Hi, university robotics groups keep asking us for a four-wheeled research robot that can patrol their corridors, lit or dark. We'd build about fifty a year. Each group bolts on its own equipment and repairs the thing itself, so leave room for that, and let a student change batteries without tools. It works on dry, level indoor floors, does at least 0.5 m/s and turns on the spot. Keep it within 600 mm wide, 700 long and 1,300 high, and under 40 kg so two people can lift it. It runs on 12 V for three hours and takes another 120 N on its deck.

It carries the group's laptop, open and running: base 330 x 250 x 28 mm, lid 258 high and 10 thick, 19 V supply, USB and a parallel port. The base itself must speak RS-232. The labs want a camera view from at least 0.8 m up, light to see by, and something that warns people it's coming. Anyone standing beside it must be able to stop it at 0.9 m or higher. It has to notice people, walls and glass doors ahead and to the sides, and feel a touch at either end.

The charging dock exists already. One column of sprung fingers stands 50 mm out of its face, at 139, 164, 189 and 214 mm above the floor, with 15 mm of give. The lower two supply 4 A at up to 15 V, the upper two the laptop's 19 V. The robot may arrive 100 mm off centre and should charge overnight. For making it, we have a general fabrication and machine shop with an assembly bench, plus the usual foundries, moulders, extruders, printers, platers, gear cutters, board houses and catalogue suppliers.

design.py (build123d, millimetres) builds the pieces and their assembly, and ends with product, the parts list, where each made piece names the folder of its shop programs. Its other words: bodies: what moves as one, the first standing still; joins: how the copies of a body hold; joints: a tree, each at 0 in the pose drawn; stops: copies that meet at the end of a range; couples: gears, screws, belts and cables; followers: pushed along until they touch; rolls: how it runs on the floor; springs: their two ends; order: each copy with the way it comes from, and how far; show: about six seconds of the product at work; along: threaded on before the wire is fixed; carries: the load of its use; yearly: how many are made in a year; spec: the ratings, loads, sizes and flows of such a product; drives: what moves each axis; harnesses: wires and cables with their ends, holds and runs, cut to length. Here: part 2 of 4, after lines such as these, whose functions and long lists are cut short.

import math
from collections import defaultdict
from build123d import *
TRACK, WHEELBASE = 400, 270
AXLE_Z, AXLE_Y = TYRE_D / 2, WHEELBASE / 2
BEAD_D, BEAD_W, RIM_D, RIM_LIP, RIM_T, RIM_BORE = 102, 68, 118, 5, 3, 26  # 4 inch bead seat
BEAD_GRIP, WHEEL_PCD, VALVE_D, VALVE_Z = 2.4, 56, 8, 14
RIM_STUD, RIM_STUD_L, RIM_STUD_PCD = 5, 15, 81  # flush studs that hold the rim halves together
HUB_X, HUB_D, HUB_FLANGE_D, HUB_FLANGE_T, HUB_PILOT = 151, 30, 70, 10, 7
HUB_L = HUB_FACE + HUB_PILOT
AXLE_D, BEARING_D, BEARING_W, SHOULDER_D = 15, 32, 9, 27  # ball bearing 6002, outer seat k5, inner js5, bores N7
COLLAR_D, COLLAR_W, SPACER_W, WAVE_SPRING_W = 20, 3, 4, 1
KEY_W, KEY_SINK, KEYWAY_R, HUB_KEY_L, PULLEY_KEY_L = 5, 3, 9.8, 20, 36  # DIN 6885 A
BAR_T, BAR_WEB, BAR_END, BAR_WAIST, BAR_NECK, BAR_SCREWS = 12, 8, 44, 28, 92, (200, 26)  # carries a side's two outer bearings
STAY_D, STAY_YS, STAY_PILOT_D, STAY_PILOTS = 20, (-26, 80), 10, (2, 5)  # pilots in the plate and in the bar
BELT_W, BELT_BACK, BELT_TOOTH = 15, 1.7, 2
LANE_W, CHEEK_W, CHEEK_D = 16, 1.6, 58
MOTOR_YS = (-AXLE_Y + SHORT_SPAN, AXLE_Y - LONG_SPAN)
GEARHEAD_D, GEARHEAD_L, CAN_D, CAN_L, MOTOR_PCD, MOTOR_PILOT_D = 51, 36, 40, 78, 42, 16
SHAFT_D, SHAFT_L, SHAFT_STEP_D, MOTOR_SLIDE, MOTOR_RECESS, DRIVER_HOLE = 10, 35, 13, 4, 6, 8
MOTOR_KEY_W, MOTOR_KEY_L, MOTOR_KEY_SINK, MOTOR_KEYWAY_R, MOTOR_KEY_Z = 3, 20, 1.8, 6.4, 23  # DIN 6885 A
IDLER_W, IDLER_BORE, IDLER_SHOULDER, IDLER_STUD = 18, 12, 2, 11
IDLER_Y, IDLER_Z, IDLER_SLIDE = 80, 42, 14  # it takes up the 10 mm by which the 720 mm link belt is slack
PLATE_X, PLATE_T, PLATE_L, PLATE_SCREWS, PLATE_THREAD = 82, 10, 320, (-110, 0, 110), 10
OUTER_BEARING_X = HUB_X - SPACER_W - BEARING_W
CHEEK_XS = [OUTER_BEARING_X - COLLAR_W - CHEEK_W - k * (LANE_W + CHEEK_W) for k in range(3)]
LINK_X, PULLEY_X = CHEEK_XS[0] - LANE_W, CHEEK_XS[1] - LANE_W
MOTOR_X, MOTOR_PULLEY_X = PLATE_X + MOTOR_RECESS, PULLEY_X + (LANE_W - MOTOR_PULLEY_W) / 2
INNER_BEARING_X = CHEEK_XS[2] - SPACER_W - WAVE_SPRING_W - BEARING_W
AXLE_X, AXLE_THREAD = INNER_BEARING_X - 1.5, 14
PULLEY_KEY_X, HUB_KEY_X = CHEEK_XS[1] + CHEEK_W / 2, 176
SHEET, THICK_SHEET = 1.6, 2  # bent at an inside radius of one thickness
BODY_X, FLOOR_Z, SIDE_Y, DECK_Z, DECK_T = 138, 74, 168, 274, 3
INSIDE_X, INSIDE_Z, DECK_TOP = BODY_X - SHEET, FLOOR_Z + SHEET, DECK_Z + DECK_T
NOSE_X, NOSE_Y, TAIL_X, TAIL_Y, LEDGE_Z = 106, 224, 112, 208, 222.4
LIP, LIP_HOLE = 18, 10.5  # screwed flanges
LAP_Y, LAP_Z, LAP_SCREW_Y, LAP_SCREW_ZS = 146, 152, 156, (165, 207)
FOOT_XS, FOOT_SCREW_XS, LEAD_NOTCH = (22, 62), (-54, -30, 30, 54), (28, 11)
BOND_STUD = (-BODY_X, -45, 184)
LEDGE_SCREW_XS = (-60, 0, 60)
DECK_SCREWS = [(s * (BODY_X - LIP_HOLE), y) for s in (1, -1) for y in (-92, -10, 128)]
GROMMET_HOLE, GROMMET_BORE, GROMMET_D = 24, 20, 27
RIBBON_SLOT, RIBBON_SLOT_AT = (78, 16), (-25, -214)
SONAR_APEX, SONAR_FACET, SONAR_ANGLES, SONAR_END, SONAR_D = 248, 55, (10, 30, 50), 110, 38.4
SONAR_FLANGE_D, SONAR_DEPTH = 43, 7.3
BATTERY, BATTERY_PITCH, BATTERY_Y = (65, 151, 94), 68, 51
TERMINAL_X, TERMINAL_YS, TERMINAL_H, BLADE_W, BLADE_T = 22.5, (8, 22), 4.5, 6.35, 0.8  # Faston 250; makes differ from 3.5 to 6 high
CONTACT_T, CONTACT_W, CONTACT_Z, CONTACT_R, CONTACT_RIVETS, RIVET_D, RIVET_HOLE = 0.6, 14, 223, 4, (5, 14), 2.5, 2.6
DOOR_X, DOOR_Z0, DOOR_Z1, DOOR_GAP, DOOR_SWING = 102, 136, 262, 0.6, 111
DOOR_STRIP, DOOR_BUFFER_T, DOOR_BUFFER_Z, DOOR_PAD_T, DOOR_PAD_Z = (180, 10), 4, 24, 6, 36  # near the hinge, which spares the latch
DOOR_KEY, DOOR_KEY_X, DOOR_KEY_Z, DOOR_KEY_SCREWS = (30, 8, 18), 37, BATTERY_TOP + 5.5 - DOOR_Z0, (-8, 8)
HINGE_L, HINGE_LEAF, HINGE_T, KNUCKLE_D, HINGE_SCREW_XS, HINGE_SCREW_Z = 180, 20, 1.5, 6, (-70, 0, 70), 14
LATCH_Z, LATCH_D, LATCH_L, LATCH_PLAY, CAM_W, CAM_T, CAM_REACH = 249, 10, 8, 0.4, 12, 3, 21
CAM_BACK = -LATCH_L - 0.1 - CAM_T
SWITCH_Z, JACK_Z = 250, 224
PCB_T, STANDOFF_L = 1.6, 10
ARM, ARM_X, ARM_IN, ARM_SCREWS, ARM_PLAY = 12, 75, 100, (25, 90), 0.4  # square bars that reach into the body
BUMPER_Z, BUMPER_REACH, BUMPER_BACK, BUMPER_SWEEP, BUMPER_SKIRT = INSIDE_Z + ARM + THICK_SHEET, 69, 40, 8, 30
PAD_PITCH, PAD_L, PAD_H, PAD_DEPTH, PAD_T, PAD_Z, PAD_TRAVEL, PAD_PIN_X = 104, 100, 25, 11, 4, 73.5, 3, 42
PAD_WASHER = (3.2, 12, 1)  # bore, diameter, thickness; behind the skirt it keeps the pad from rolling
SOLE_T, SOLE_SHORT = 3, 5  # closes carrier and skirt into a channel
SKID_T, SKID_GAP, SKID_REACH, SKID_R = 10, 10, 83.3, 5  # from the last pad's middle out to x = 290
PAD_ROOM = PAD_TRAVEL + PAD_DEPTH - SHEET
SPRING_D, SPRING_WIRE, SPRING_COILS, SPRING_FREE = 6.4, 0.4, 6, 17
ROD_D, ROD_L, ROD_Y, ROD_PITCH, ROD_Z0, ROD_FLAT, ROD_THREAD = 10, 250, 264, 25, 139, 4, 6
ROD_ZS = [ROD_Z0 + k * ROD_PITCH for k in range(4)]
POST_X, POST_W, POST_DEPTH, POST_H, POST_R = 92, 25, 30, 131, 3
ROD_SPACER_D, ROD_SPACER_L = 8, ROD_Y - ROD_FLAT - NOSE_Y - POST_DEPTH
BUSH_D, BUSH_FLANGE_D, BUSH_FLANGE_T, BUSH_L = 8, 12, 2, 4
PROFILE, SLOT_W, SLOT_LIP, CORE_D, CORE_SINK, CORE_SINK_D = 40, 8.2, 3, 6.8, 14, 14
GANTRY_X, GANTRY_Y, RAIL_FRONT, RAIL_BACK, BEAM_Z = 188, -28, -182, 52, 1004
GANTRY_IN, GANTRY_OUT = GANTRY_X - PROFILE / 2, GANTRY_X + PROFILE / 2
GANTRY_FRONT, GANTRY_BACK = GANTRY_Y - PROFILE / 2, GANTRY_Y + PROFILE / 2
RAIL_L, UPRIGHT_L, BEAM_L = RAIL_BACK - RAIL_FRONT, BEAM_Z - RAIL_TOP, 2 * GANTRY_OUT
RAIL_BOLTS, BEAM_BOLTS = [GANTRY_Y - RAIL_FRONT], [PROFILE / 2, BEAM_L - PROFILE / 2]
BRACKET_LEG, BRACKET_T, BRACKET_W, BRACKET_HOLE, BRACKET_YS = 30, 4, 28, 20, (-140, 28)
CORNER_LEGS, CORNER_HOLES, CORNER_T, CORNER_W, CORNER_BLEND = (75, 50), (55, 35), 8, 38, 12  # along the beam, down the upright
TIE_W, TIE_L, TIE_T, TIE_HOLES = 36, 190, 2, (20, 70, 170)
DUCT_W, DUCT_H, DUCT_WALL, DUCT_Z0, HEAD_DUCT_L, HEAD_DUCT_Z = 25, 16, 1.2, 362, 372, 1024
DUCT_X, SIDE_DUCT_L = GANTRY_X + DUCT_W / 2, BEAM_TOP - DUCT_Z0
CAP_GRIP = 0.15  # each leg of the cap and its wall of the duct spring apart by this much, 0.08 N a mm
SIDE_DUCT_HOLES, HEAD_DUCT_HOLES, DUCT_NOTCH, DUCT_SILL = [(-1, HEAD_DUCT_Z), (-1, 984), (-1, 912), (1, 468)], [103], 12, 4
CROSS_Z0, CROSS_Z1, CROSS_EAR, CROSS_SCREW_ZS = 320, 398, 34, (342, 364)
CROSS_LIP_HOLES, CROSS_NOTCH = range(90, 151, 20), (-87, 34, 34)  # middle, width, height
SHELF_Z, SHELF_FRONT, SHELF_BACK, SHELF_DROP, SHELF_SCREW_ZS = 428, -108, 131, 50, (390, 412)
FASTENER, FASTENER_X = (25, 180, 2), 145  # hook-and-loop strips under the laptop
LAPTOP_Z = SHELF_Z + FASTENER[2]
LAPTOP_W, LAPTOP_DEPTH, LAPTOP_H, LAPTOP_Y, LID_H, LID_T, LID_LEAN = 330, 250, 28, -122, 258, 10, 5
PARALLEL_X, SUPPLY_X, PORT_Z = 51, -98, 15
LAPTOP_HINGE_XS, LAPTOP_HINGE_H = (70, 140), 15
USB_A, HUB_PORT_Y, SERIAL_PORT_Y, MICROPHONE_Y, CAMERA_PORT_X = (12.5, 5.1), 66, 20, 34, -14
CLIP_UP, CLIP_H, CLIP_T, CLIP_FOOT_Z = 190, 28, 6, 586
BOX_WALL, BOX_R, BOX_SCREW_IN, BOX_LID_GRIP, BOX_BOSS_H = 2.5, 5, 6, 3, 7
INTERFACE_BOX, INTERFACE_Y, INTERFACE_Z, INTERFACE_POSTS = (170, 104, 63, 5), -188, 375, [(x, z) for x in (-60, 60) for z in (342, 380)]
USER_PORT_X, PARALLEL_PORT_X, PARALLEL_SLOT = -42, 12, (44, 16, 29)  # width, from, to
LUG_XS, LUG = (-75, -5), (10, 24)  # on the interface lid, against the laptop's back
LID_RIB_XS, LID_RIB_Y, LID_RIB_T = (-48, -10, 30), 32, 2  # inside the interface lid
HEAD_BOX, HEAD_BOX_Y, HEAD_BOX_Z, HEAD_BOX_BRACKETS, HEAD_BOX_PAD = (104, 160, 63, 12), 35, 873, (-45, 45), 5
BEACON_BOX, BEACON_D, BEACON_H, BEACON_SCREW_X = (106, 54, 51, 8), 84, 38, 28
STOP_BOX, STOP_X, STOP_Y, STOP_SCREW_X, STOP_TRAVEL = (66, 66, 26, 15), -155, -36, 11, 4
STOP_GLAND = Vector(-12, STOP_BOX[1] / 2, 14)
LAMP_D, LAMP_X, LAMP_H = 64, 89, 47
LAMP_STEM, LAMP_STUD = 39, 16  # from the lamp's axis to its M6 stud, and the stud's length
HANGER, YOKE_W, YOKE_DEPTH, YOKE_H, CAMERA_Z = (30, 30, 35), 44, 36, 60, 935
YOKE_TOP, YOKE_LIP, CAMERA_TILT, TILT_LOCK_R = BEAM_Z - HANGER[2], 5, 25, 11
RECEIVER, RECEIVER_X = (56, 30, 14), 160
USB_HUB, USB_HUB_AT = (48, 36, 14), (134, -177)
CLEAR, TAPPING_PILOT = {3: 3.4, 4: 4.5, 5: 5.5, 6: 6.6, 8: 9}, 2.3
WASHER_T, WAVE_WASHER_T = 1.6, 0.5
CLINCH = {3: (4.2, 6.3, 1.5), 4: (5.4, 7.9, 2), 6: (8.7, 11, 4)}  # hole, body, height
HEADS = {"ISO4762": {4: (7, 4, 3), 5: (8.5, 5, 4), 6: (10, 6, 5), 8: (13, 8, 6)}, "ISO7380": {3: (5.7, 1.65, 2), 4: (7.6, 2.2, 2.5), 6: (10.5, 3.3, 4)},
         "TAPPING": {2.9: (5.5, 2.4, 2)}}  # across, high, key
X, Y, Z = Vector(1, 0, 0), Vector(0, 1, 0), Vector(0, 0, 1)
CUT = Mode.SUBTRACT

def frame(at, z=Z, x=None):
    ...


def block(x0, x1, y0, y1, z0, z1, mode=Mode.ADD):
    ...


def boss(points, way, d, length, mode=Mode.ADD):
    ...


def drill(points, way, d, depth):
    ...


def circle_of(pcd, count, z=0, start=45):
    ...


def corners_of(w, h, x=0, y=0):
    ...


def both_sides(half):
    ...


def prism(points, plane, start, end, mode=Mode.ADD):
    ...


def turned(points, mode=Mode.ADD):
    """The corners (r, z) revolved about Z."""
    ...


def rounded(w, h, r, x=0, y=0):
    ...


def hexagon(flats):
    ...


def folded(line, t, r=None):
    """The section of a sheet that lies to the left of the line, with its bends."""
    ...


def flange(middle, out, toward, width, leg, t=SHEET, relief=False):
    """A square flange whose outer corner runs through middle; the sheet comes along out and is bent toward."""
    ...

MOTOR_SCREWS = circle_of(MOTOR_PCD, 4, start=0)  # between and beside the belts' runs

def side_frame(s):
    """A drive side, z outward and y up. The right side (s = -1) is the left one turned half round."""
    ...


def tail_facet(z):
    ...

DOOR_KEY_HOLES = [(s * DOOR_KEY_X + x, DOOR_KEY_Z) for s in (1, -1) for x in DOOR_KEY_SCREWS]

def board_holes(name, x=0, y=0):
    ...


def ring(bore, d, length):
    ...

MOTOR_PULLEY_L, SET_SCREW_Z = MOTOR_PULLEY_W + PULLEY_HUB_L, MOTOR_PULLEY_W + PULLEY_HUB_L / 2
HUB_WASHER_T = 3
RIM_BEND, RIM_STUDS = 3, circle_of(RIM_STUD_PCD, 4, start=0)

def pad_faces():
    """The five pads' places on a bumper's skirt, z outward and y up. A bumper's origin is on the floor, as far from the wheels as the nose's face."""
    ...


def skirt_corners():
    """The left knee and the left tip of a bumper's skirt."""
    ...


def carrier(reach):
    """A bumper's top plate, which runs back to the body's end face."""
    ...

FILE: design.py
def make_bumper_carrier():
    return carrier(NOSE_Y)


def make_rear_carrier():  # deeper, so that the rear tyres have the front ones' 21 mm of room
    return carrier(TAIL_Y)


def make_bumper_sole():
    t, (knee, _) = THICK_SHEET, skirt_corners()
    tip = pad_faces()[-1].from_local_coords((PAD_L / 2 - SOLE_SHORT, 0, -t))
    half = [(knee[0] - t * math.tan(math.radians(BUMPER_SWEEP / 2)), knee[1] + t), (tip.X, tip.Y), (tip.X - 2, -BUMPER_BACK, 6)]
    with BuildPart() as sole:
        prism(both_sides(half), Plane.XY, 0, SOLE_T)
    return sole.part


def make_bumper_skid():
    """It stands under a bumper's end, x outward and y up, and catches the robot when a push tilts it."""
    low = SKID_GAP - BUMPER_Z + BUMPER_SKIRT
    with BuildPart() as skid:
        prism([(-10, -10, 3), (60, low, 10), (SKID_REACH, low, SKID_R), (SKID_REACH, -30, 10), (PAD_L / 2, 0), (-10, 0)], Plane.XY, -SKID_T / 2, SKID_T / 2)
    return skid.part


def make_bumper_skirt():
    t, corners = THICK_SHEET, skirt_corners()
    with BuildPart() as skirt:
        prism(folded([(-x, y) for x, y in corners[::-1]] + corners, t), Plane.XY, BUMPER_Z - BUMPER_SKIRT, BUMPER_Z - t)
        lower = skirt.edges().group_by(Axis.Z)[0].sort_by(Axis.X)
        fillet([lower[0], lower[-1]], 4)
        for face in pad_faces():
            drill([face.origin], -face.z_dir, 8.2, t)
            drill([face.origin + face.x_dir * s * PAD_PIN_X for s in (1, -1)], -face.z_dir, 4.6, t)
    return skirt.part


def make_bumper_arm():
    with BuildPart() as arm:
        block(-ARM / 2, ARM / 2, THICK_SHEET - BUMPER_REACH, ARM_IN, 0, ARM)
        drill([(0, y) for y in ARM_SCREWS], Z, 4, ARM)
    return arm.part


def make_bumper_channel():
    front = PAD_TRAVEL + PAD_DEPTH
    with BuildPart() as channel:
        prism(folded([(PAD_H / 2, PAD_TRAVEL), (PAD_H / 2, front), (-PAD_H / 2, front), (-PAD_H / 2, PAD_TRAVEL)], SHEET), Plane.YZ, -PAD_L / 2, PAD_L / 2)
        drill([(s * PAD_PIN_X, 0, front) for s in (1, -1)], -Z, CLINCH[3][0], SHEET)
    return channel.part


def make_bumper_pad():
    with BuildPart() as pad:
        prism(rounded(PAD_L, PAD_H, 2), Plane.XY, 0, PAD_T)
    return pad.part


def make_bumper_spring():
    return ring(SPRING_D - 2 * SPRING_WIRE, SPRING_D, PAD_ROOM)


def make_bumper_switch():
    with BuildPart() as switch:
        block(-10, 10, -5, 5, -14, -THICK_SHEET)
        boss([(0, 0, -THICK_SHEET)], Z, 8, 8)
        drill([(0, 0, 6)], -Z, 4.1, 6 + PAD_TRAVEL + 1)
    return switch.part


def make_switch_plunger():
    with BuildPart() as plunger:
        turned([(0, 0), (2, 0), (2, PAD_ROOM, 1), (0, PAD_ROOM)])
    return plunger.part


def make_contact_rod():
    r, end = ROD_D / 2, ROD_L / 2
    with BuildPart() as rod:
        turned([(0, -end), (r - 1, -end), (r, 1 - end), (r, end - 1), (r - 1, end), (0, end)])
        for z in (-POST_X, POST_X):
            block(ROD_FLAT, r, -r, r, z - 5, z + 5, CUT)
            drill([(ROD_FLAT, 0, z)], -X, 4, ROD_THREAD)
    return rod.part


def make_contact_post():
    heights = [z - BUMPER_Z for z in ROD_ZS]
    with BuildPart() as post:
        prism(rounded(POST_W, POST_DEPTH, POST_R, 0, POST_DEPTH / 2), Plane.XZ, -POST_H, 0)
        drill([(0, y) for y in heights], Z, CLEAR[4], POST_DEPTH)
        drill([(0, y) for y in heights], Z, BUSH_D + 0.2, BUSH_L - 1)
    return post.part


def make_rod_spacer():
    return ring(CLEAR[4], ROD_SPACER_D, ROD_SPACER_L)


BUSH_PROFILE = [(BUSH_FLANGE_D / 2, -BUSH_FLANGE_T), (BUSH_FLANGE_D / 2, 0), (BUSH_D / 2, 0), (BUSH_D / 2, BUSH_L - 0.5), (BUSH_D / 2 - 0.5, BUSH_L)]


def make_rod_bush():  # keeps the rod's screw off the nose
    with BuildPart() as bush:
        turned([*BUSH_PROFILE, (CLEAR[4] / 2, BUSH_L), (CLEAR[4] / 2, -BUSH_FLANGE_T)])
    return bush.part


# ======== Gantry

def profile_corners():
    h = PROFILE / 2
    slot = [(h, SLOT_W / 2), (h - SLOT_LIP, SLOT_W / 2), (h - SLOT_LIP, 10), (12, 10), (6.5, 4.5)]
    side = [*[(x, -y, 0) for x, y in slot], *[(x, y, 0) for x, y in slot[::-1]], (h, h, 4)]
    return [(*tuple(Vector(x, y).rotate(Axis.Z, 90 * k))[:2], r) for k in range(4) for x, y, r in side]


PROFILE_VOIDS = [(0, 0, CORE_D), *[(x, y, 6) for x, y in corners_of(29.5, 29.5)]]


def profile(length, bolts=()):
    prism(profile_corners(), Plane.XY, 0, length)
    for x, y, d in PROFILE_VOIDS:
        drill([(x, y)], Z, d, length)
    for z in bolts:
        drill([(PROFILE / 2, 0, z)], -X, CLEAR[8], PROFILE)
        drill([(PROFILE / 2, 0, z)], -X, CORE_SINK_D, CORE_SINK)


def make_foot_rail():
    with BuildPart() as rail:
        profile(RAIL_L, RAIL_BOLTS)
    return rail.part


CORE_THREAD = 22


def make_upright():
    with BuildPart() as upright:
        profile(UPRIGHT_L)
        drill([(0, 0, 0), (0, 0, UPRIGHT_L - CORE_THREAD)], Z, 8, CORE_THREAD)
    return upright.part


def make_head_beam():
    with BuildPart() as beam:
        profile(BEAM_L, BEAM_BOLTS)
    return beam.part


def make_angle_bracket():
    leg, t = BRACKET_LEG, BRACKET_T
    with BuildPart() as bracket:
        prism([(0, 0), (leg, 0), (leg, t), (t, t), (t, leg), (0, leg)], Plane.XY, -BRACKET_W / 2, BRACKET_W / 2)
        drill([(BRACKET_HOLE, 0)], Y, CLEAR[6], t)
        drill([(0, BRACKET_HOLE)], X, CLEAR[6], t)
    return bracket.part


CORNER_SECTION = [(0, 0), (CORNER_LEGS[0], 0), (CORNER_LEGS[0], CORNER_T, 5), (CORNER_T, CORNER_T, CORNER_BLEND), (CORNER_T, CORNER_LEGS[1], 5), (0, CORNER_LEGS[1])]


def make_corner_bracket():
    with BuildPart() as bracket:
        prism(CORNER_SECTION, Plane.XY, -CORNER_W / 2, CORNER_W / 2)
        drill([(CORNER_HOLES[0], 0)], Y, CLEAR[6], CORNER_T)
        drill([(0, CORNER_HOLES[1])], X, CLEAR[6], CORNER_T)
    return bracket.part


def make_tie_plate():
    with BuildPart() as plate:
        prism(rounded(TIE_W, TIE_L, 3, 0, TIE_L / 2), Plane.XY, 0, TIE_T)
        drill([(0, y) for y in TIE_HOLES], Z, CLEAR[6], TIE_T)
    return plate.part


def make_slot_nut():
    """Its origin is on the profile's face, with x along the slot."""
    with BuildPart() as nut:
        prism(both_sides([(3.9, -1), (3.9, -SLOT_LIP), (7, -SLOT_LIP), (7, -6), (4.5, -8)]), Plane.YZ, -9, 9)
        drill([(0, 0)], -Z, 6, 8)
    return nut.part


def make_cross_member():
    t, half = THICK_SHEET, GANTRY_IN - 2 * THICK_SHEET - 1
    with BuildPart() as member:
        prism(folded([(LIP, CROSS_Z1), (0, CROSS_Z1), (0, CROSS_Z0)], t), Plane.YZ, -half, half)
        for s in (1, -1):
            flange((s * GANTRY_IN, 0, sum(CROSS_SCREW_ZS) / 2), s * X, Y, 44, CROSS_EAR, t)
        drill([(-GANTRY_IN, PROFILE / 2, z) for z in CROSS_SCREW_ZS], X, CLEAR[6], 2 * GANTRY_IN)
        drill([(x, 0, z) for x, z in INTERFACE_POSTS], Y, CLEAR[4], t)
        drill([(x, 0, INTERFACE_Z + z) for x, z, _ in box_screws(INTERFACE_BOX, 0) if z < 0], Y, 9, t)  # for the driver
        drill([(s * x, LIP_HOLE + 1, CROSS_Z1) for s in (1, -1) for x in CROSS_LIP_HOLES], -Z, 5, t)
        prism(rounded(CROSS_NOTCH[1], 2 * CROSS_NOTCH[2], 5, CROSS_NOTCH[0], CROSS_Z0), Plane.XZ, -t, 0, CUT)
    return member.part


def make_laptop_shelf():
    t, half = THICK_SHEET, GANTRY_IN - 2 * THICK_SHEET - 1
    front, back = GANTRY_FRONT + 4, SHELF_BACK - 20
    with BuildPart() as shelf:
        prism(folded([(SHELF_FRONT, -t), (SHELF_BACK, -t), (SHELF_BACK, 12)], t), Plane.YZ, -half, half)
        for s in (1, -1):
            flange((s * GANTRY_IN, (front + back) / 2, 0), s * X, -Z, back - front, SHELF_DROP, t)
        prism([(GANTRY_BACK, -SHELF_DROP), (GANTRY_BACK + 25, -18), (back, -18), (back, -SHELF_DROP)], Plane.YZ, -GANTRY_IN, GANTRY_IN, CUT)
        drill([(-GANTRY_IN, GANTRY_Y, z - SHELF_Z) for z in SHELF_SCREW_ZS], X, CLEAR[6], 2 * GANTRY_IN)
    return shelf.part


LID = Pos(0, LAPTOP_Y + 3, LAPTOP_Z + LAPTOP_H) * Rot(LID_LEAN, 0, 0)  # the lid's back lies at y = 0


def lid_clip(s):
    """An arm from the upright's inner slot to a jaw round the lid's edge; the origin is at the screw."""
    origin = Vector(s * GANTRY_IN, GANTRY_Y, CLIP_FOOT_Z)
    seen = lambda y, z: tuple((LID * Pos(0, y, CLIP_UP + z)).position - origin)[1:]
    jaw = lambda wall, h, r: [(*seen(y, z), r) for y, z in ((-wall, -h), (LID_T + wall, -h), (LID_T + wall, h), (-wall, h))]
    inward = lambda a, b: sorted((-s * a, -s * b))
    with BuildPart() as clip:
        prism([(12, -16, 3), (12, 16, 3), (-14, 16, 6), seen(LID_T + 3, 2), seen(LID_T + 3, -CLIP_H / 2), (-18, -2, 4), (-18, -16, 3)], Plane.YZ, *inward(0, CLIP_T))
        prism(jaw(5, CLIP_H / 2, 2), Plane.YZ, *inward(-4, 14))
        prism(jaw(0.4, CLIP_H, 0), Plane.YZ, *inward(GANTRY_IN - LAPTOP_W / 2 - 0.5, 15), CUT)
        drill([(0, 0, 0)], -s * X, CLEAR[6], CLIP_T)
    return clip.part


def make_left_clip():
    return lid_clip(1)


def make_right_clip():
    return lid_clip(-1)


DUCT_SECTION = both_sides([(DUCT_W / 2, 0), (DUCT_W / 2, DUCT_H - DUCT_WALL), (DUCT_W / 2 - 2, DUCT_H - DUCT_WALL), (DUCT_W / 2 - 2, DUCT_H - 2 * DUCT_WALL),
                           (DUCT_W / 2 - DUCT_WALL, DUCT_H - 2 * DUCT_WALL), (DUCT_W / 2 - DUCT_WALL, DUCT_WALL)])
CAP_LEG = DUCT_W / 2 - 2 + CAP_GRIP
CAP_SECTION = both_sides([(DUCT_W / 2, DUCT_H), (DUCT_W / 2, DUCT_H - DUCT_WALL), (CAP_LEG, DUCT_H - DUCT_WALL), (CAP_LEG, DUCT_H - 2.5),
                          (CAP_LEG + 0.4, DUCT_H - 2.5), (CAP_LEG - 0.4, DUCT_H - 4.2), (CAP_LEG - 1.1, DUCT_H - 4.2), (CAP_LEG - 1.1, DUCT_H - DUCT_WALL)])
SIDE_DUCT_PORTS = [(-side, z - DUCT_Z0) for side, z in SIDE_DUCT_HOLES]  # side, distance from the end
HEAD_DUCT_PORTS = [(-1, x + HEAD_DUCT_L / 2) for x in HEAD_DUCT_HOLES]


def duct(section, length, ports=()):
    with BuildPart() as piece:
        prism(section, Plane.XY, 0, length)
        for side, z in ports:
            block(0, side * DUCT_W, DUCT_SILL, DUCT_H, z - DUCT_NOTCH / 2, z + DUCT_NOTCH / 2, CUT)
    return piece.part


def make_side_duct():
    return duct(DUCT_SECTION, SIDE_DUCT_L, SIDE_DUCT_PORTS)


def make_side_duct_cap():
    return duct(CAP_SECTION, SIDE_DUCT_L)


def make_head_duct():
    return duct(DUCT_SECTION, HEAD_DUCT_L, HEAD_DUCT_PORTS)


def make_head_duct_cap():
    return duct(CAP_SECTION, HEAD_DUCT_L)


# ======== Boxes

def box_screws(size, z):
    return [(x, y, z) for x, y in corners_of(size[0] - 2 * BOX_SCREW_IN, size[1] - 2 * BOX_SCREW_IN)]


def box_room(size):
    """The inside of a box, clear of its four corner posts."""
    x, y, post = size[0] / 2 - BOX_WALL, size[1] / 2 - BOX_WALL, 2 * BOX_SCREW_IN - 2 - BOX_WALL
    quarter = [(x, y - post, 0), (x - post, y - post, 4), (x - post, y, 0)]
    return [(i * u, j * v, r) for i, j in ((1, 1), (-1, 1), (-1, -1), (1, -1)) for u, v, r in quarter[::i * j]]


def box_tray(size, board=None):
    prism(rounded(*size[:2], BOX_R), Plane.XY, 0, size[2])
    fillet(edges().group_by(Axis.Z)[0], 1.5)
    prism(box_room(size), Plane.XY, BOX_WALL, size[2], CUT)
    drill(box_screws(size, size[2]), -Z, TAPPING_PILOT, 12)
    if board:
        seats = [(x, y, BOX_WALL) for x, y in board_holes(board)]
        boss(seats, Z, 7, BOX_BOSS_H)
        drill([(x, y, 1) for x, y, _ in seats], Z, TAPPING_PILOT, BOX_WALL + BOX_BOSS_H)


def box_lid(size):
    prism(rounded(*size[:2], BOX_R), Plane.XY, 0, size[3])
    fillet(edges().group_by(Axis.Z)[-1], 1.5)
    prism(box_room(size), Plane.XY, 0, size[3] - BOX_WALL, CUT)
    drill(box_screws(size, 0), Z, 3.2, size[3])
    drill(box_screws(size, BOX_LID_GRIP), Z, 6.2, size[3])


INTERFACE_INLET, HEAD_BOX_INLET, BEACON_OUTLET = (-30, -6), (0, 42), 14  # cable holes


def make_interface_box():
    """It opens to the rear; its x runs against the robot's."""
    with BuildPart() as box:
        box_tray(INTERFACE_BOX, "Interface board")
        prism(rounded(12, 76, 1, -USER_PORT_X), Plane.XY, 0, BOX_WALL, CUT)
        half, floor = PARALLEL_SLOT[0] / 2, -INTERFACE_BOX[1] / 2
        block(-PARALLEL_PORT_X - half, -PARALLEL_PORT_X + half, floor, floor + BOX_WALL, *PARALLEL_SLOT[1:], CUT)
    return box.part


def make_interface_lid():
    with BuildPart() as lid:
        box_lid(INTERFACE_BOX)
        w, h, _, deep = (size - BOX_WALL for size in INTERFACE_BOX)
        for rib in [rounded(w, LID_RIB_T, 0, 0, LID_RIB_Y), *[rounded(LID_RIB_T, h, 0, x) for x in LID_RIB_XS]]:
            prism(rib, Plane.XY, 0, deep)
        drill([(x, z - INTERFACE_Z) for x, z in INTERFACE_POSTS], Z, CLEAR[4], INTERFACE_BOX[3])
        prism(rounded(18, 60, 8, *INTERFACE_INLET), Plane.XY, 0, INTERFACE_BOX[3], CUT)
        for x in LUG_XS:
            block(-x - LUG[0] / 2, -x + LUG[0] / 2, INTERFACE_BOX[1] / 2, INTERFACE_BOX[1] / 2 + LUG[1], 0, BOX_WALL)
    return lid.part


PILLAR_D, PILLAR_L, PILLAR_THREAD = 12, GANTRY_FRONT - INTERFACE_Y - sum(INTERFACE_BOX[2:]), 10


def make_box_pillar():
    with BuildPart() as pillar:
        boss([(0, 0)], Z, PILLAR_D, PILLAR_L)
        chamfer(pillar.edges().filter_by(GeomType.CIRCLE), 0.5)
        drill([(0, 0, 0), (0, 0, PILLAR_L - PILLAR_THREAD)], Z, 4, PILLAR_THREAD)
    return pillar.part


def make_head_box():
    with BuildPart() as box:
        box_tray(HEAD_BOX, "Lamp board")
        side, reach = HEAD_BOX[0] / 2, HEAD_BOX_BRACKETS[1] + 20
        block(side - HEAD_BOX_PAD, side - BOX_WALL, -reach, reach, BOX_WALL, HEAD_BOX[2])
        drill([(side, z, HEAD_BOX_Y - GANTRY_BACK - BRACKET_HOLE) for z in HEAD_BOX_BRACKETS], -X, CLEAR[6], HEAD_BOX_PAD)
        drill([(HEAD_BOX_INLET[0], HEAD_BOX[1] / 2, HEAD_BOX_INLET[1])], -Y, 22, BOX_WALL)
    return box.part


def make_head_box_lid():
    with BuildPart() as lid:
        box_lid(HEAD_BOX)
    return lid.part


def make_beacon_box():
    with BuildPart() as box:
        box_tray(BEACON_BOX)
        drill([(s * BEACON_SCREW_X, 0) for s in (1, -1)], Z, CLEAR[6], BOX_WALL)
        drill([(0, 0, BEACON_OUTLET)], Y, 12, BEACON_BOX[1])
    return box.part


def make_beacon_lid():
    with BuildPart() as lid:
        box_lid(BEACON_BOX)
        drill([(s * BEACON_SCREW_X, 0) for s in (1, -1)], Z, CLEAR[4], BEACON_BOX[3])
        drill([(0, 0)], Z, 12, BEACON_BOX[3])
    return lid.part


# ======== Head equipment

def make_stop_box():
    with BuildPart() as box:
        box_tray(STOP_BOX)
        block(-16, 16, -14, -2, BOX_WALL, STOP_BOX[2])  # the contact block sits in the base
        drill([(s * STOP_SCREW_X + 6, GANTRY_Y - STOP_Y) for s in (1, -1)], Z, CLEAR[6], BOX_WALL)
        drill([STOP_GLAND], -Y, 12, BOX_WALL)
        drill([(0, -STOP_BOX[1] / 2, 14)], Y, 20, 0.6)
    return box.part


def make_stop_lid():
    """With the 22 mm collar."""
    with BuildPart() as lid:
        box_lid(STOP_BOX)
        boss([(0, 0, STOP_BOX[3])], Z, 30, 5)
        boss([(0, 0)], Z, 22, STOP_BOX[3])
        drill([(0, 0, 5)], Z, 16.1, STOP_BOX[3])
    return lid.part


def make_stop_button():
    with BuildPart() as button:
        turned([(0, -14), (8, -14), (8, 0), (16, 0), (21, 4), (21, 11, 3), (0, 12)])
    return button.part


def make_beacon():
    r = BEACON_D / 2
    with BuildPart() as beacon:
        turned([(0, 0), (r, 0), (r, 6), (r - 1, 6), (r - 2, BEACON_H - 2, 10), (0, BEACON_H)])
        drill([(s * BEACON_SCREW_X, 0) for s in (1, -1)], Z, 4, 9)
    return beacon.part


def make_lamp_body():
    """It shines along z and stands on a stem along -y."""
    r = LAMP_D / 2
    with BuildPart() as lamp:
        turned([(0, -34), (16, -34, 10), (r - 2, -6, 10), (r - 2, 4), (r, 4), (r, 14, 2), (r - 8, 14), (r - 8, 10), (8, -12), (0, -12)])
        boss([(0, -LAMP_STEM)], Y, 14, LAMP_STEM - r + 5)
        boss([(0, -LAMP_STEM)], -Y, 6, LAMP_STUD)
    return lamp.part


def make_lamp_reflector():
    r = LAMP_D / 2 - 8
    with BuildPart() as reflector:
        turned([(0, -12), (8, -12), (r, 10), (r, 13), (r - 2, 13), (r - 7, 2, 20), (7, -9), (4, -9), (4, 4, 3), (0, 4)])
    return reflector.part


def make_lamp_glass():
    with BuildPart() as glass:
        boss([(0, 0, 13)], Z, LAMP_D - 16, 1)
    return glass.part


def make_camera_hanger():
    with BuildPart() as hanger:
        prism(rounded(*HANGER[:2], 3), Plane.XY, 0, HANGER[2])
        drill([(0, 0)], Z, CLEAR[6], HANGER[2])
    return hanger.part


def make_camera_yoke():
    half = YOKE_W / 2
    with BuildPart() as yoke:
        line = [(half, -YOKE_H), (half, 0), (-half, 0), (-half, SHEET - YOKE_H), (-half - YOKE_LIP, SHEET - YOKE_H)]
        prism(folded(line, SHEET), Plane.XZ, -YOKE_DEPTH / 2, YOKE_DEPTH / 2)
        fillet(yoke.edges().filter_by(Axis.X).group_by(Axis.Z)[0].group_by(Axis.X)[-1], 4)
        drill([(0, 0)], -Z, CLEAR[6], SHEET)
        drill([(-half, 0, CAMERA_Z - YOKE_TOP)], X, CLEAR[3], YOKE_W)
        with BuildSketch(Plane.YZ):  # the locking screw's slot
            SlotArc(Pos(0, CAMERA_Z - YOKE_TOP) * Edge.make_circle(TILT_LOCK_R, start_angle=271 - CAMERA_TILT, end_angle=269 + CAMERA_TILT), CLEAR[3])
        extrude(amount=half, mode=CUT)
    return yoke.part


CAMERA_HALF, LENS_DROP = YOKE_W / 2 - SHEET, 14


def make_camera():
    with BuildPart() as camera:
        turned([(0, -32), (17, -32, 14), (19.5, 0, 60), (16, 19, 11), (0, 19)])
        boss([(-CAMERA_HALF, 0)], X, 12, 2 * CAMERA_HALF)
        boss([(0, 0, -TILT_LOCK_R)], X, 8, CAMERA_HALF)
        boss([(0, 0, -LENS_DROP)], -Y, 22, 24)
        drill([(0, -24, -LENS_DROP)], Y, 14, 3)
        drill([(-CAMERA_HALF, 0), (CAMERA_HALF - 7, 0), (CAMERA_HALF - 7, 0, -TILT_LOCK_R)], X, 3, 7)
    return camera.part


def make_camera_lens():
    with BuildPart() as lens:
        turned([(0, 0), (7, 0), (7, 4), (5, 4), (4, 2.5), (0, 3)])
    return lens.part


def make_pilot_lamp():
    with BuildPart() as lamp:
        turned([(0, 0), (5, 0), (5, 4, 3.5), (0, 4)])
    return lamp.part


# ======== Other bought units

def make_laptop_base():
    """Its ports look along -y from y = 0."""
    half = LAPTOP_W / 2
    with BuildPart() as base:
        prism(rounded(LAPTOP_W, LAPTOP_DEPTH, 8, 0, LAPTOP_DEPTH / 2), Plane.XY, 0, LAPTOP_H)
        fillet(base.edges().group_by(Axis.Z)[0], 4)
        for s in (1, -1):
            top = LAPTOP_H + LAPTOP_HINGE_H
            prism([(0, LAPTOP_H), (LID_T + 5, LAPTOP_H), (LID_T + 5, top, 5), (0, top, 5)], Plane.YZ, *sorted(s * x for x in LAPTOP_HINGE_XS))
        block(-half + 20, half - 20, 42, 156, LAPTOP_H - 3, LAPTOP_H, CUT)
        with Locations((0, 99, LAPTOP_H - 1.5)), GridLocations(19, 19, 15, 6):
            Box(16, 16, 3)
        prism(rounded(76, 46, 3, 0, 192), Plane.XY, LAPTOP_H - 1, LAPTOP_H, CUT)
        prism(rounded(76, 14, 3, 0, 225), Plane.XY, LAPTOP_H - 1, LAPTOP_H, CUT)
        for x, w, h in ((-55, 32, 12), (-14, 16, 13), (118, 12, 10), (138, 12, 10)):
            block(x - w / 2, x + w / 2, 0, 5, PORT_Z - h / 2, PORT_Z + h / 2, CUT)
        prism(rounded(39, 8.4, 2, PARALLEL_X, PORT_Z), Plane.XZ, -6, 0, CUT)
        for s, y in ((1, HUB_PORT_Y), (-1, SERIAL_PORT_Y)):
            prism(rounded(*USB_A, 0, y - LAPTOP_Y, PORT_Z), Plane.YZ, *sorted((s * half, s * (half - 9))), CUT)
        drill([(half, MICROPHONE_Y - LAPTOP_Y, PORT_Z)], -X, 3.6, 14)
        drill([(SUPPLY_X, 0, PORT_Z)], Y, 5.6, 10)
    return base.part


def make_laptop_lid():
    half = LAPTOP_W / 2
    with BuildPart() as lid:
        prism([(-half, 3, 3), (half, 3, 3), (half, LID_H - 2, 6), (0, LID_H + 3, 2000), (-half, LID_H - 2, 6)], Plane.XZ, -LID_T, 0)
        block(-half + 14, half - 14, LID_T - 1.5, LID_T, 22, LID_H - 14, CUT)
        for s in (1, -1):
            block(*(s * x for x in LAPTOP_HINGE_XS), 0, LID_T, 0, LAPTOP_HINGE_H + 1, CUT)
    return lid.part


def make_laptop_fastener():
    with BuildPart() as strip:
        prism(rounded(*FASTENER[:2], 0), Plane.XY, 0, FASTENER[2])
    return strip.part


def make_parallel_plug():
    """Hood of a 25-pin D-sub; the ribbon leaves along z."""
    with BuildPart() as plug:
        prism([(-29, 0), (29, 0), (29, 38, 8), (-29, 38, 8)], Plane.XZ, -8, 8)
        fillet(plug.edges().group_by(Axis.Y)[-1] + plug.edges().group_by(Axis.Y)[0], 2)
        prism(rounded(39.04, 8.44, 2), Plane.XY, -6, 0)
    return plug.part


def make_usb_hub():
    with BuildPart() as hub:
        prism(rounded(*USB_HUB[:2], 5), Plane.XY, 0, USB_HUB[2])
        fillet(hub.edges().group_by(Axis.Z)[-1], 2)
        prism(rounded(*USB_A, 0, CAMERA_PORT_X, USB_HUB[2] / 2), Plane.XZ, -USB_HUB[1] / 2, 9 - USB_HUB[1] / 2, CUT)
    return hub.part


def make_infrared_receiver():
    with BuildPart() as receiver:
        prism(rounded(*RECEIVER[:2], 4), Plane.XY, 0, RECEIVER[2])
        fillet(receiver.edges().group_by(Axis.Z)[-1], 2)
        with Locations((-17, 0, RECEIVER[2] - 1)):
            Sphere(8)
    return receiver.part


def make_battery():
    w, length, h = BATTERY
    with BuildPart() as battery:
        prism(rounded(w, length, 3, 0, length / 2), Plane.XY, 0, h)
        for x in (-TERMINAL_X, TERMINAL_X):
            line = [(TERMINAL_YS[1], h + TERMINAL_H), (TERMINAL_YS[0], h + TERMINAL_H), (TERMINAL_YS[0], h)]
            prism(folded(line, BLADE_T), Plane.YZ, x - BLADE_W / 2, x + BLADE_W / 2)
    return battery.part


def make_pull_tab():  # stuck on a battery's top, it hangs down behind the door
    _, length, h = BATTERY
    with BuildPart() as tab:
        prism(folded([(length - 50, h), (length + 1, h), (length + 2.5, h - 45)], 0.3, 0.8), Plane.YZ, -12.5, 12.5)
    return tab.part


def make_transducer():
    r, rim = SONAR_D / 2, SONAR_FLANGE_D / 2
    with BuildPart() as transducer:
        turned([(0, -SONAR_DEPTH), (r, -SONAR_DEPTH), (r, -SHEET - 1), (rim, -SHEET - 1), (rim, -SHEET), (r, -SHEET), (r, 1), (r - 1.5, 1), (r - 2, 0.3), (0, 0.3)])
    return transducer.part


def hinge_leaf(s):
    """One leaf of the door's hinge, with every other knuckle; the lower one (s = -1) has the pin."""
    r, step = KNUCKLE_D / 2, HINGE_L / 9
    with BuildPart() as leaf:
        block(-HINGE_L / 2, HINGE_L / 2, s * (r + 0.5), s * HINGE_LEAF, 0, HINGE_T)
        for x in (k * step - HINGE_L / 2 for k in range(s > 0, 9, 2)):
            boss([(x + 0.1, 0, r)], X, KNUCKLE_D - 0.2, step - 0.2)
            block(x + 0.1, x + step - 0.1, 0, s * (r + 1), 0.2, HINGE_T)
        boss([(0.1 - HINGE_L / 2, 0, r)], X, 3.1 if s > 0 else 3, HINGE_L - 0.2, CUT if s > 0 else Mode.ADD)
        drill([(x, s * HINGE_SCREW_Z) for x in HINGE_SCREW_XS], Z, CLEAR[3], HINGE_T)
    return leaf.part


def make_latch_body():
    with BuildPart() as body:
        turned([(3.05, -LATCH_L), (LATCH_D / 2, -LATCH_L), (LATCH_D / 2, 0), (8, 0), (7, 2), (3.05, 2)])
    return body.part


def make_latch_knob():
    with BuildPart() as knob:
        turned([(0, -LATCH_L - 0.1), (3, -LATCH_L - 0.1), (3, 2), (6.5, 2), (6.5, 4), (0, 4)])
        prism([(-10, 4), (10, 4), (10, 12, 4), (-10, 12, 4)], Plane.YZ, -1.5, 1.5)
        block(-2.1, 2.1, -2.1, 2.1, CAM_BACK, -LATCH_L)
        drill([(0, 0, CAM_BACK)], Z, 3, 8)
    return knob.part


def make_latch_cam():  # its tongue is ramped on both edges, so that it draws the door shut
    face, crank, half = -SHEET - LATCH_PLAY, DOOR_Z1 - LATCH_Z, CAM_W / 2
    with BuildPart() as cam:
        prism(folded([(-half, CAM_BACK), (crank, CAM_BACK), (crank, face - CAM_T), (CAM_REACH, face - CAM_T)], CAM_T, 1.5), Plane.YZ, -half, half)
        prism(rounded(CAM_W, CAM_REACH + half, half - 1, 0, (CAM_REACH - half) / 2), Plane.XY, CAM_BACK, face, Mode.INTERSECT)
        for s in (1, -1):
            prism([(s * 2, face), (s * half, face), (s * half, face - 1.2)], Plane.XZ, -CAM_REACH, 0, CUT)
        block(-2.1, 2.1, -2.1, 2.1, CAM_BACK, CAM_BACK + CAM_T, CUT)
    return cam.part


def make_grommet(t):
    hole, bore, rim = GROMMET_HOLE / 2, GROMMET_BORE / 2, GROMMET_D / 2
    with BuildPart() as grommet:
        turned([(bore, -2, 1), (rim, -2, 1), (rim, 0), (hole, 0), (hole, t), (rim, t), (rim, t + 2, 1), (bore, t + 2, 1)])
    return grommet.part


def make_slot_edging():
    w, h = RIBBON_SLOT
    with BuildPart() as edging:
        for z0, z1, grow in ((-0.7, 0, 2), (0, DECK_T, 0), (DECK_T, DECK_T + 0.7, 2)):
            prism(rounded(w + 2 * grow, h + 2 * grow, 4 + grow), Plane.XY, z0, z1)
        prism(rounded(w - 3, h - 3, 2.5), Plane.XY, -1, DECK_T + 1, CUT)
    return edging.part


def make_gland():
    with BuildPart() as gland:
        turned([(0, -8), (6, -8), (6, 0), (7, 0), (7, 19, 4), (0, 19)])
        for z in (0, 8):
            prism(hexagon(15), Plane.XY, z, z + 5)
        drill([(0, 0, -8)], Z, 4.4, 27)
    return gland.part


def make_stud(d, length):
    with BuildPart() as stud:
        boss([(0, 0)], Z, d, length)
    return stud.part


def make_rivet():
    r, grip = RIVET_D / 2, PCB_T + CONTACT_T
    head = [(r, 0), (2.2, 0), (1.7, 0.8), (0.9, 1.3), (0, 1.5)]
    with BuildPart() as rivet:
        turned([(x, -grip - z) for x, z in head[::-1]] + head)
    return rivet.part


def make_main_switch():  # rocker and body are one piece
    with BuildPart() as switch:
        block(-9.5, 9.5, -6.35, 6.35, -11, 0)
        block(-3.9, 3.9, -2.4, 2.4, -17.1, -11)
        block(-10.5, 10.5, -7.5, 7.5, 0, 2)
        prism([(-8.3, 2), (8.3, 2), (8.3, 5), (-8.3, 3)], Plane.XZ, -5, 5)
    return switch.part

def make_charge_socket():
    with BuildPart() as socket:
        turned([(0, -13), (3.25, -13), (3.25, -8), (4, -8), (4, 0), (5, 0), (5, 2), (2.8, 2), (2.8, -7), (0, -7)])
    return socket.part


def make_screw(standard, d, length):
    across, high, key = HEADS[standard][d]
    with BuildPart() as screw:
        if standard == "ISO4762":
            boss([(0, 0)], Z, across, high)
        else:
            turned([(0, 0), (across / 2, 0), (across / 2, 0.25 * high), (0.38 * across, 0.7 * high), (0.24 * across, high), (0, high)])
        boss([(0, 0)], -Z, d, length)
        prism(hexagon(key), Plane.XY, 0.45 * high, high, CUT)
    return screw.part


def make_set_screw():
    with BuildPart() as screw:
        boss([(0, 0)], -Z, 4, 6)
        prism(hexagon(2), Plane.XY, -2, 0, CUT)
    return screw.part


def make_nut(d, flats, high):
    with BuildPart() as nut:
        prism(hexagon(flats), Plane.XY, 0, high)
        drill([(0, 0)], Z, d, high)
    return nut.part


def make_lock_nut():
    with BuildPart() as nut:
        prism(hexagon(8), Plane.XY, 0, 4.7)
        boss([(0, 0)], Z, 7, 6.2)
        drill([(0, 0)], Z, RIM_STUD, 6.2)
    return nut.part


def make_clinch_nut(d):
    hole, body, high = CLINCH[d]
    with BuildPart() as nut:
        turned([(d / 2, -0.9), (hole / 2, -0.9), (hole / 2, 0), (body / 2, 0), (body / 2, high), (d / 2, high)])
    return nut.part


# ======== Places, joins and the order of assembly

PLACES, WHERE, BODIES, JOINS = defaultdict(list), {}, defaultdict(list, chassis=[]), []
JOINTS, STOPS, COUPLES, FOLLOWERS, SPRINGS, DRIVES, WHEELS = [], [], [], [], [], [], []


def place(piece, *locations, body=None, join=None):
    """Copies of a piece at these places; gives their names."""
    names = [f"{piece}-{len(PLACES[piece]) + k + 1}" for k in range(len(locations))]
    PLACES[piece] += locations
    WHERE.update(zip(names, locations))
    BODIES[body or "chassis"] += names
    JOINS.extend([name, *join] for name in names if join)
    return names


def put(names, way=None, travel=30):
    return [{"put": list(names), **({"from": tuple(way), "travel": travel} if way else {})}]


def fit(piece, locations, travel=20, way=1, **words):
    """Places copies that come in from their own +z side (way = -1: from the -z side); one step for each direction."""
    batches = defaultdict(list)
    for name in place(piece, *locations, **words):
        batches[tuple(round(way * v, 6) + 0 for v in Plane(WHERE[name]).z_dir)].append(name)
    return [step for direction, names in batches.items() for step in put(names, direction, travel)]


def washered(fastener, seats, travel=20, **words):
    """Screws or nuts on washers: large ones for M6, spring washers for the smaller sizes."""
    size = fastener.split()[-1][:2]
    washer, t = ("Large washer ", WASHER_T) if size == "M6" else ("Wave washer ", WAVE_WASHER_T)
    return fit(washer + size, seats, travel, **words) + fit(fastener, [seat * Pos(0, 0, t) for seat in seats], travel, **words)


def group(name, steps, way, travel):
    return [{"group": name, "steps": steps}, *put(["@" + name], way, travel)]


def last(piece):
    return f"{piece}-{len(PLACES[piece])}"


def facing(points, way, base=Location()):
    return [base * frame(p, way) for p in points]


def hinge(name, location, on="chassis", **words):
    JOINTS.append({"name": name, "type": "hinge", "on": on, "moves": name, "at": tuple(location.position), "axis": tuple(Plane(location).z_dir), **words})


def clinch(d, points, way, host, base=Location(), **words):
    return fit(f"Clinch nut M{d}", facing(points, way, base), 5, join=(host, "press"), **words)


def standoffs(points, way, host):
    return fit("Standoff M3x10", facing(points, way), 12, -1, join=(host, "press"))


def board(name, location, screw="Button screw M3x6", travel=20):
    return fit(name, [location], travel) + fit(screw, [location * Pos(x, y, PCB_T) for x, y in board_holes(name)], 10)


def tub_steps():
    steps = put(place("Tub", Location()))
    for s in (1, -1):
        steps += clinch(6, [(s * INSIDE_X, y, z) for y, z in corners_of(*BAR_SCREWS, 0, AXLE_Z)], -s * X, "Tub-1")
    stud = frame(BOND_STUD, X)
    steps += fit("Bond stud", [stud], 12, -1, join=("Tub-1", "press")) + washered("Nut M4", [stud * Pos(0, 0, SHEET)], 12)
    return steps + clinch(4, [(x, y, DECK_Z - SHEET) for x, y in DECK_SCREWS], -Z, "Tub-1")


def corner_names(s):
    """A side's two wheels, the one with the short belt first."""
    return ("left front", "left rear") if s > 0 else ("right rear", "right front")


def drive_steps(s):
    """The axles go in first, with their bar, and carry pulleys and slack belts until the plate closes the frame.

    Then each motor is slid tight and its screws are done up through the wall, and the idler is raised. All screws go in with thread lock.
    """
    side, out, word = side_frame(s), s * X, "left" if s > 0 else "right"
    bar, plate = place("Bearing bar", side * Pos(0, 0, BODY_X)), place("Drive plate", side * Pos(0, 0, PLATE_X))
    axles = put(bar) + fit("Drive stay", [side * Pos(y, 0, PLATE_X + PLATE_T) for y in STAY_YS], way=-1, join=(bar[0], "press"))
    motors, layers, motor_pulleys, axle_pulleys, link_pulleys = put(plate), [[], [], []], [], [], []
    for corner, axle_y, motor_y in zip(corner_names(s), (-AXLE_Y, AXLE_Y), MOTOR_YS):
        wheel, rotor = corner + " wheel", corner + " motor"
        on_axle = lambda x: side * Pos(axle_y, 0, x) * Rot(0, 0, 90)
        on_motor = lambda x: side * Pos(motor_y, 0, x)
        slid_on = lambda piece, x: fit(piece, [on_axle(x)], 60, -1, body=wheel)
        key = lambda piece, x: put(place(piece, on_axle(x) * Pos(AXLE_D / 2 - KEY_SINK, 0), body=wheel), Z, 10)
        bearing = lambda x, seat: place("Bearing outer ring", on_axle(x), join=(seat[0], "press")) + place("Bearing inner ring", on_axle(x), body=wheel)

        outer = bearing(OUTER_BEARING_X, bar)
        axles += put(outer, -out, 15) + fit("Axle", [on_axle(AXLE_X)], 70, -1, body=wheel, join=(outer[1], "press"))
        axles += fit("Axle spacer", [on_axle(HUB_X - SPACER_W)], 60, body=wheel) + key("Key", HUB_KEY_X) + key("Pulley key", PULLEY_KEY_X)
        layers[0] += slid_on("Pulley cheek", CHEEK_XS[0]) + slid_on("Link pulley", LINK_X)
        layers[1] += slid_on("Pulley cheek", CHEEK_XS[1]) + slid_on("Axle pulley", PULLEY_X)
        layers[2] += slid_on("Pulley cheek", CHEEK_XS[2]) + slid_on("Axle spacer", CHEEK_XS[2] - SPACER_W) + slid_on("Wave spring", INNER_BEARING_X + BEARING_W)

        motor = place("Gearmotor", on_motor(MOTOR_X)) + place("Gearmotor shaft", on_motor(MOTOR_X), body=rotor)
        encoder = place("Encoder", on_motor(MOTOR_X - GEARHEAD_L - CAN_L) * Rot(0, 0, -90)) if "front" in corner else []
        motors += put(bearing(INNER_BEARING_X, plate), out, 15) + put(motor + encoder, -out, 45)
        motors += washered("Cap screw M4x10", [on_motor(PLATE_X + PLATE_T) * Pos(p) for p in MOTOR_SCREWS])
        motors += put(place("Motor key", on_motor(MOTOR_X + MOTOR_KEY_Z) * Pos(SHAFT_D / 2 - MOTOR_KEY_SINK, 0), body=rotor), s * Y, 6)
        motors += fit("Motor pulley", [on_motor(MOTOR_PULLEY_X)], 30, body=rotor)
        motors += fit("Set screw M4x6", [on_motor(MOTOR_PULLEY_X) * frame((0, SHAFT_D / 2 + 6 - 0.01, SET_SCREW_Z), Y)], 10, body=rotor)

        hinge(wheel, frame(on_axle(TRACK / 2).position, X))
        hinge(rotor, frame(on_motor(MOTOR_X).position, X))
        motor_pulleys.append(last("Motor pulley"))
        axle_pulleys.append(last("Axle pulley"))
        link_pulleys.append(last("Link pulley"))
        # At the gearhead 3.4 N m at 3 A, 6.3 N m at the bridge's limit of 5.6 A, and 75 rpm free; then 20 : 28 teeth
        DRIVES.append({"joint": wheel, "by": motor, "rated": 4.7, "peak": 8.6, "speed": 321, "brake": False})

    lane = lambda x: side * Pos(0, 0, x + (LANE_W - BELT_W) / 2)
    belts = place("Short belt", lane(PULLEY_X)) + place("Long belt", lane(PULLEY_X)) + place("Link belt", lane(LINK_X))
    hung = [{"put": [band], "in_place": "wound"} for band in belts]
    steps = group(word + " axles", axles, out, 65) + fit("Button screw M6x16", [side * Pos(*p, BODY_X + BAR_WEB) for p in corners_of(*BAR_SCREWS)])
    shoulder, idler = side * Pos(IDLER_Y, IDLER_Z, INSIDE_X), word + " idler"
    roller = shoulder * Pos(0, 0, -IDLER_SHOULDER - IDLER_W)
    steps += put(place("Idler stud", shoulder) + place("Idler roller", roller, body=idler), -out, 20) + washered("Nut M6", [shoulder * Pos(0, 0, SHEET)])
    steps += layers[0] + hung[2:] + layers[1] + hung[:2] + layers[2]
    steps += [{"group": word + " drive", "steps": motors}, {"put": [f"@{word} drive"], "path": [[-28 * s, 0, 0], [0, 0, 210]]}]
    steps += fit("Cap screw M5x65", [side * Pos(y, 0, BODY_X + BAR_WEB) for y in STAY_YS], 70)
    steps += fit("Button screw M4x10", facing([(s * (PLATE_X + PLATE_T / 2), y, FLOOR_Z) for y in PLATE_SCREWS], -Z))

    hinge(idler, frame(roller.position, X))
    for corner, small, large, band in zip(corner_names(s), motor_pulleys, axle_pulleys, belts):
        COUPLES.append({"follows": corner + " motor", "drive": corner + " wheel", "between": [small, large], "belt": band})
    front, rear = link_pulleys[::s]
    COUPLES.insert(0, {"follows": word + " rear wheel", "drive": word + " front wheel", "between": [rear, front], "belt": belts[2]})
    COUPLES.append({"follows": idler, "drive": word + " front wheel", "between": [last("Idler roller"), front], "belt": belts[2]})
    return steps


def wheel_steps(s):
    """The rim's own studs hold the tyre's pressure, 2 bar at most; their nuts face the body. Rim and hub screws go in with thread lock."""
    steps = []
    for corner, axle_y in zip(corner_names(s), (-AXLE_Y, AXLE_Y)):
        body = corner + " wheel"
        at = lambda x, turn=90: side_frame(s) * Pos(axle_y, 0, x) * Rot(0, 0, turn)
        middle = at(TRACK / 2, 180)
        studs = lambda z: facing([p + Z * z for p in RIM_STUDS], -Z, middle)
        wheel = put(place("Outer rim", middle, body=body))
        wheel += fit("Rim stud", studs(RIM_T), way=-1, body=body, join=(last("Outer rim"), "press")) + fit("Tyre", [middle], 90, -1, body=body)
        wheel += fit("Valve", [middle * frame((BEAD_D / 2, 0, VALVE_Z), -X, Z)], 6, body=body, join=(last("Outer rim"), "press"))
        wheel += fit("Inner rim", [middle * Rot(180, 0, 0)], 50, body=body) + fit("Lock nut M5", studs(-RIM_T), body=body)
        wheel += fit("Hub", [at(HUB_X)], 50, -1, body=body) + fit("Button screw M6x16", [middle * Pos(p) for p in circle_of(WHEEL_PCD, 4, RIM_T)], body=body)
        steps += group(body, wheel, s * X, 70) + fit("Hub washer", [at(HUB_X + HUB_L)], body=body)
        steps += fit("Button screw M6x16", [at(HUB_X + HUB_L + HUB_WASHER_T)], body=body)
        WHEELS.append([body, last("Tyre")])
    return steps


def rod_steps():
    steps = clinch(4, [(x, LIP_HOLE - NOSE_Y, LEDGE_Z - SHEET) for x in LEDGE_SCREW_XS], -Z, "Nose-1")
    steps += fit("Contact post", [frame((s * POST_X, -NOSE_Y, BUMPER_Z), -Y, X) for s in (1, -1)])
    seats = lambda y: [(s * POST_X, y, z) for z in ROD_ZS for s in (1, -1)]
    steps += fit("Rod bush", facing(seats(SHEET - NOSE_Y), -Y), 8, -1) + fit("Rod spacer", facing(seats(-NOSE_Y - POST_DEPTH), -Y))
    steps += put(place("Contact rod", *[frame((0, -ROD_Y, z), X, Y) for z in ROD_ZS]), -Y)
    return steps + washered("Cap screw M4x45", facing(seats(SHEET + BUSH_FLANGE_T - NOSE_Y), Y), 50)


def door_steps():
    at = frame((0, TAIL_Y, DOOR_Z0), Y, -X)
    latch = at * Pos(0, LATCH_Z - DOOR_Z0)
    holes = lambda s, z: [(x, s * HINGE_SCREW_Z, z) for x in HINGE_SCREW_XS]
    inside = lambda x, height: at * frame((x, height, -SHEET), -Z, X)
    door = put(place("Door", at, body="door")) + clinch(3, holes(1, -SHEET), -Z, "Door-1", at, body="door")
    for piece, height in (("Door buffer", DOOR_BUFFER_Z), ("Door pad", DOOR_PAD_Z)):
        door += fit(piece, [inside(0, height)], body="door", join=("Door-1", "glue"))
    door += fit("Door key", [inside(s * DOOR_KEY_X, DOOR_KEY_Z) for s in (1, -1)], body="door") + fit("Tapping screw 2.9x9.5", facing(DOOR_KEY_HOLES, Z, at), body="door")
    door += put(place("Latch body", latch, body="door") + place("Latch knob", latch, body="latch"), Y)
    door += fit("Thin nut M10", [latch * frame((0, 0, -SHEET), -Z, X)], body="door")
    door += put(place("Hinge door leaf", at, body="door") + place("Hinge body leaf", at), Y) + fit("Button screw M3x6", facing(holes(1, HINGE_T), Z, at), body="door")
    steps = clinch(3, holes(-1, -SHEET), -Z, "Tail-1", at) + group("door", door, Y, 30) + fit("Button screw M3x6", facing(holes(-1, HINGE_T), Z, at))
    steps += fit("Latch cam", [latch], 10, -1, body="latch") + fit("Button screw M3x6", [latch * frame((0, 0, CAM_BACK), -Z)], body="latch")
    steps += fit("Main switch", [tail_facet(SWITCH_Z).location], join=("Tail-1", "snap")) + fit("Charge socket", [tail_facet(JACK_Z).location])
    steps += fit("Thin nut M8", [tail_facet(JACK_Z).location * frame((0, 0, -SHEET), -Z)])
    hinge("door", frame((0, TAIL_Y + KNUCKLE_D / 2, DOOR_Z0), -X), range=[0, DOOR_SWING], after={"latch": 90}, holds_by="hand")  # open, its knob lies on the bumper
    hinge("latch", latch, "door", range=[0, 90], holds_by=["Latch knob-1", "Latch body-1"])
    STOPS.append({"joint": "door", "at": 0, "between": ["Door-1", "Tray-1"]})
    return steps


CARRIERS = {-1: "Bumper carrier", 1: "Rear carrier"}


def bumper_frame(s):
    return Pos(0, -NOSE_Y) if s < 0 else Pos(0, NOSE_Y) * Rot(0, 0, 180)


def bumper_steps(s, word):
    steps = put(place(CARRIERS[s], bumper_frame(s)))
    # The skirt is welded to the carrier from inside, each arm over its outer 30 mm, the sole to the skirt from below, and the skids to both (TIG), before coating.
    seam = (last(CARRIERS[s]), "weld")
    steps += fit("Bumper skirt", [bumper_frame(s)], way=-1, join=seam)
    steps += fit("Bumper arm", [bumper_frame(s) * Pos(x, 0, INSIDE_Z) for x in (-ARM_X, ARM_X)], way=-1, join=seam)
    skirt, front = last("Bumper skirt"), PAD_TRAVEL + PAD_DEPTH
    steps += fit("Bumper sole", [bumper_frame(s) * Pos(0, 0, BUMPER_Z - BUMPER_SKIRT)], way=-1, join=(skirt, "weld"))
    under = Pos(0, BUMPER_Z - BUMPER_SKIRT - PAD_Z, -SKID_T / 2)
    skids = [bumper_frame(s) * face.location * under * Rot(0, turn, 0) for face, turn in zip(pad_faces()[::4], (180, 0))]
    steps += put(place("Bumper skid", *skids, join=(last("Bumper sole"), "weld")), -Z)
    for k, face in enumerate(pad_faces(), 1):
        at, body, switch = bumper_frame(s) * face.location, f"{word} pad {k}", f"{word} switch {k}"
        out, pins = Plane(at).z_dir, lambda z: [(i * PAD_PIN_X, 0, z) for i in (1, -1)]
        steps += put(place("Bumper switch", at) + place("Switch plunger", at, body=switch), -out, 16) + fit("Thin nut M8", [at])
        pad = put(place("Bumper channel", at, body=body))
        channel = last("Bumper channel")
        pad += fit("Standoff M3x16", facing(pins(front), -Z, at), 18, -1, body=body, join=(channel, "press"))
        pad += fit("Bumper pad", [at * Pos(0, 0, front)], body=body, join=(channel, "glue"))
        springs = place("Bumper spring", *facing(pins(0), Z, at))
        steps += group(body, pad + put(springs, -out, 20), out, 20) + fit("Pad washer", facing(pins(-THICK_SHEET), -Z, at), 10, body=body)
        steps += fit("Button screw M3x6", facing(pins(-THICK_SHEET - PAD_WASHER[2]), -Z, at), 10, body=body)
        SPRINGS.extend({"copy": name, "from": ["chassis", tuple(WHERE[name].position)], "to": [body, tuple(WHERE[name].position + out * PAD_ROOM)]} for name in springs)
        JOINTS.extend({"name": name, "type": "slide", "on": "chassis", "moves": name, "at": tuple(at.position), "axis": tuple(-out), "range": [0, PAD_TRAVEL]} for name in (body, switch))
        FOLLOWERS.append({"joint": switch, "between": [last("Switch plunger"), channel], "toward": -1})
        STOPS.append({"joint": body, "at": 0, "between": [last("Pad washer"), skirt]})
        STOPS.append({"joint": body, "at": PAD_TRAVEL, "between": [channel, skirt]})
    return steps


def end_steps(s, piece, reach, word, fittings):
    laps = lambda side, x: [(side * x, s * LAP_SCREW_Y, z) for z in LAP_SCREW_ZS]
    feet = lambda z: [(x, s * (reach - LIP_HOLE), z) for x in FOOT_SCREW_XS]
    panel = put(place(piece, Location())) + clinch(4, feet(INSIDE_Z + SHEET), Z, last(piece))
    for side in (1, -1):
        panel += clinch(4, laps(side, INSIDE_X - SHEET), -side * X, last(piece))
    steps = group(piece.lower(), panel + fittings(), s * Y, 90)
    for side in (1, -1):
        steps += fit("Button screw M4x6", facing(laps(side, BODY_X), side * X))
    steps += fit("Button screw M4x6", facing(feet(FLOOR_Z), -Z)) + group(word + " bumper", bumper_steps(s, word), s * Y, ARM_IN + 45)
    return steps + fit("Button screw M4x10", facing([(x, y, FLOOR_Z) for x in (-ARM_X, ARM_X) for y in ARM_SCREWS], -Z, bumper_frame(s)))
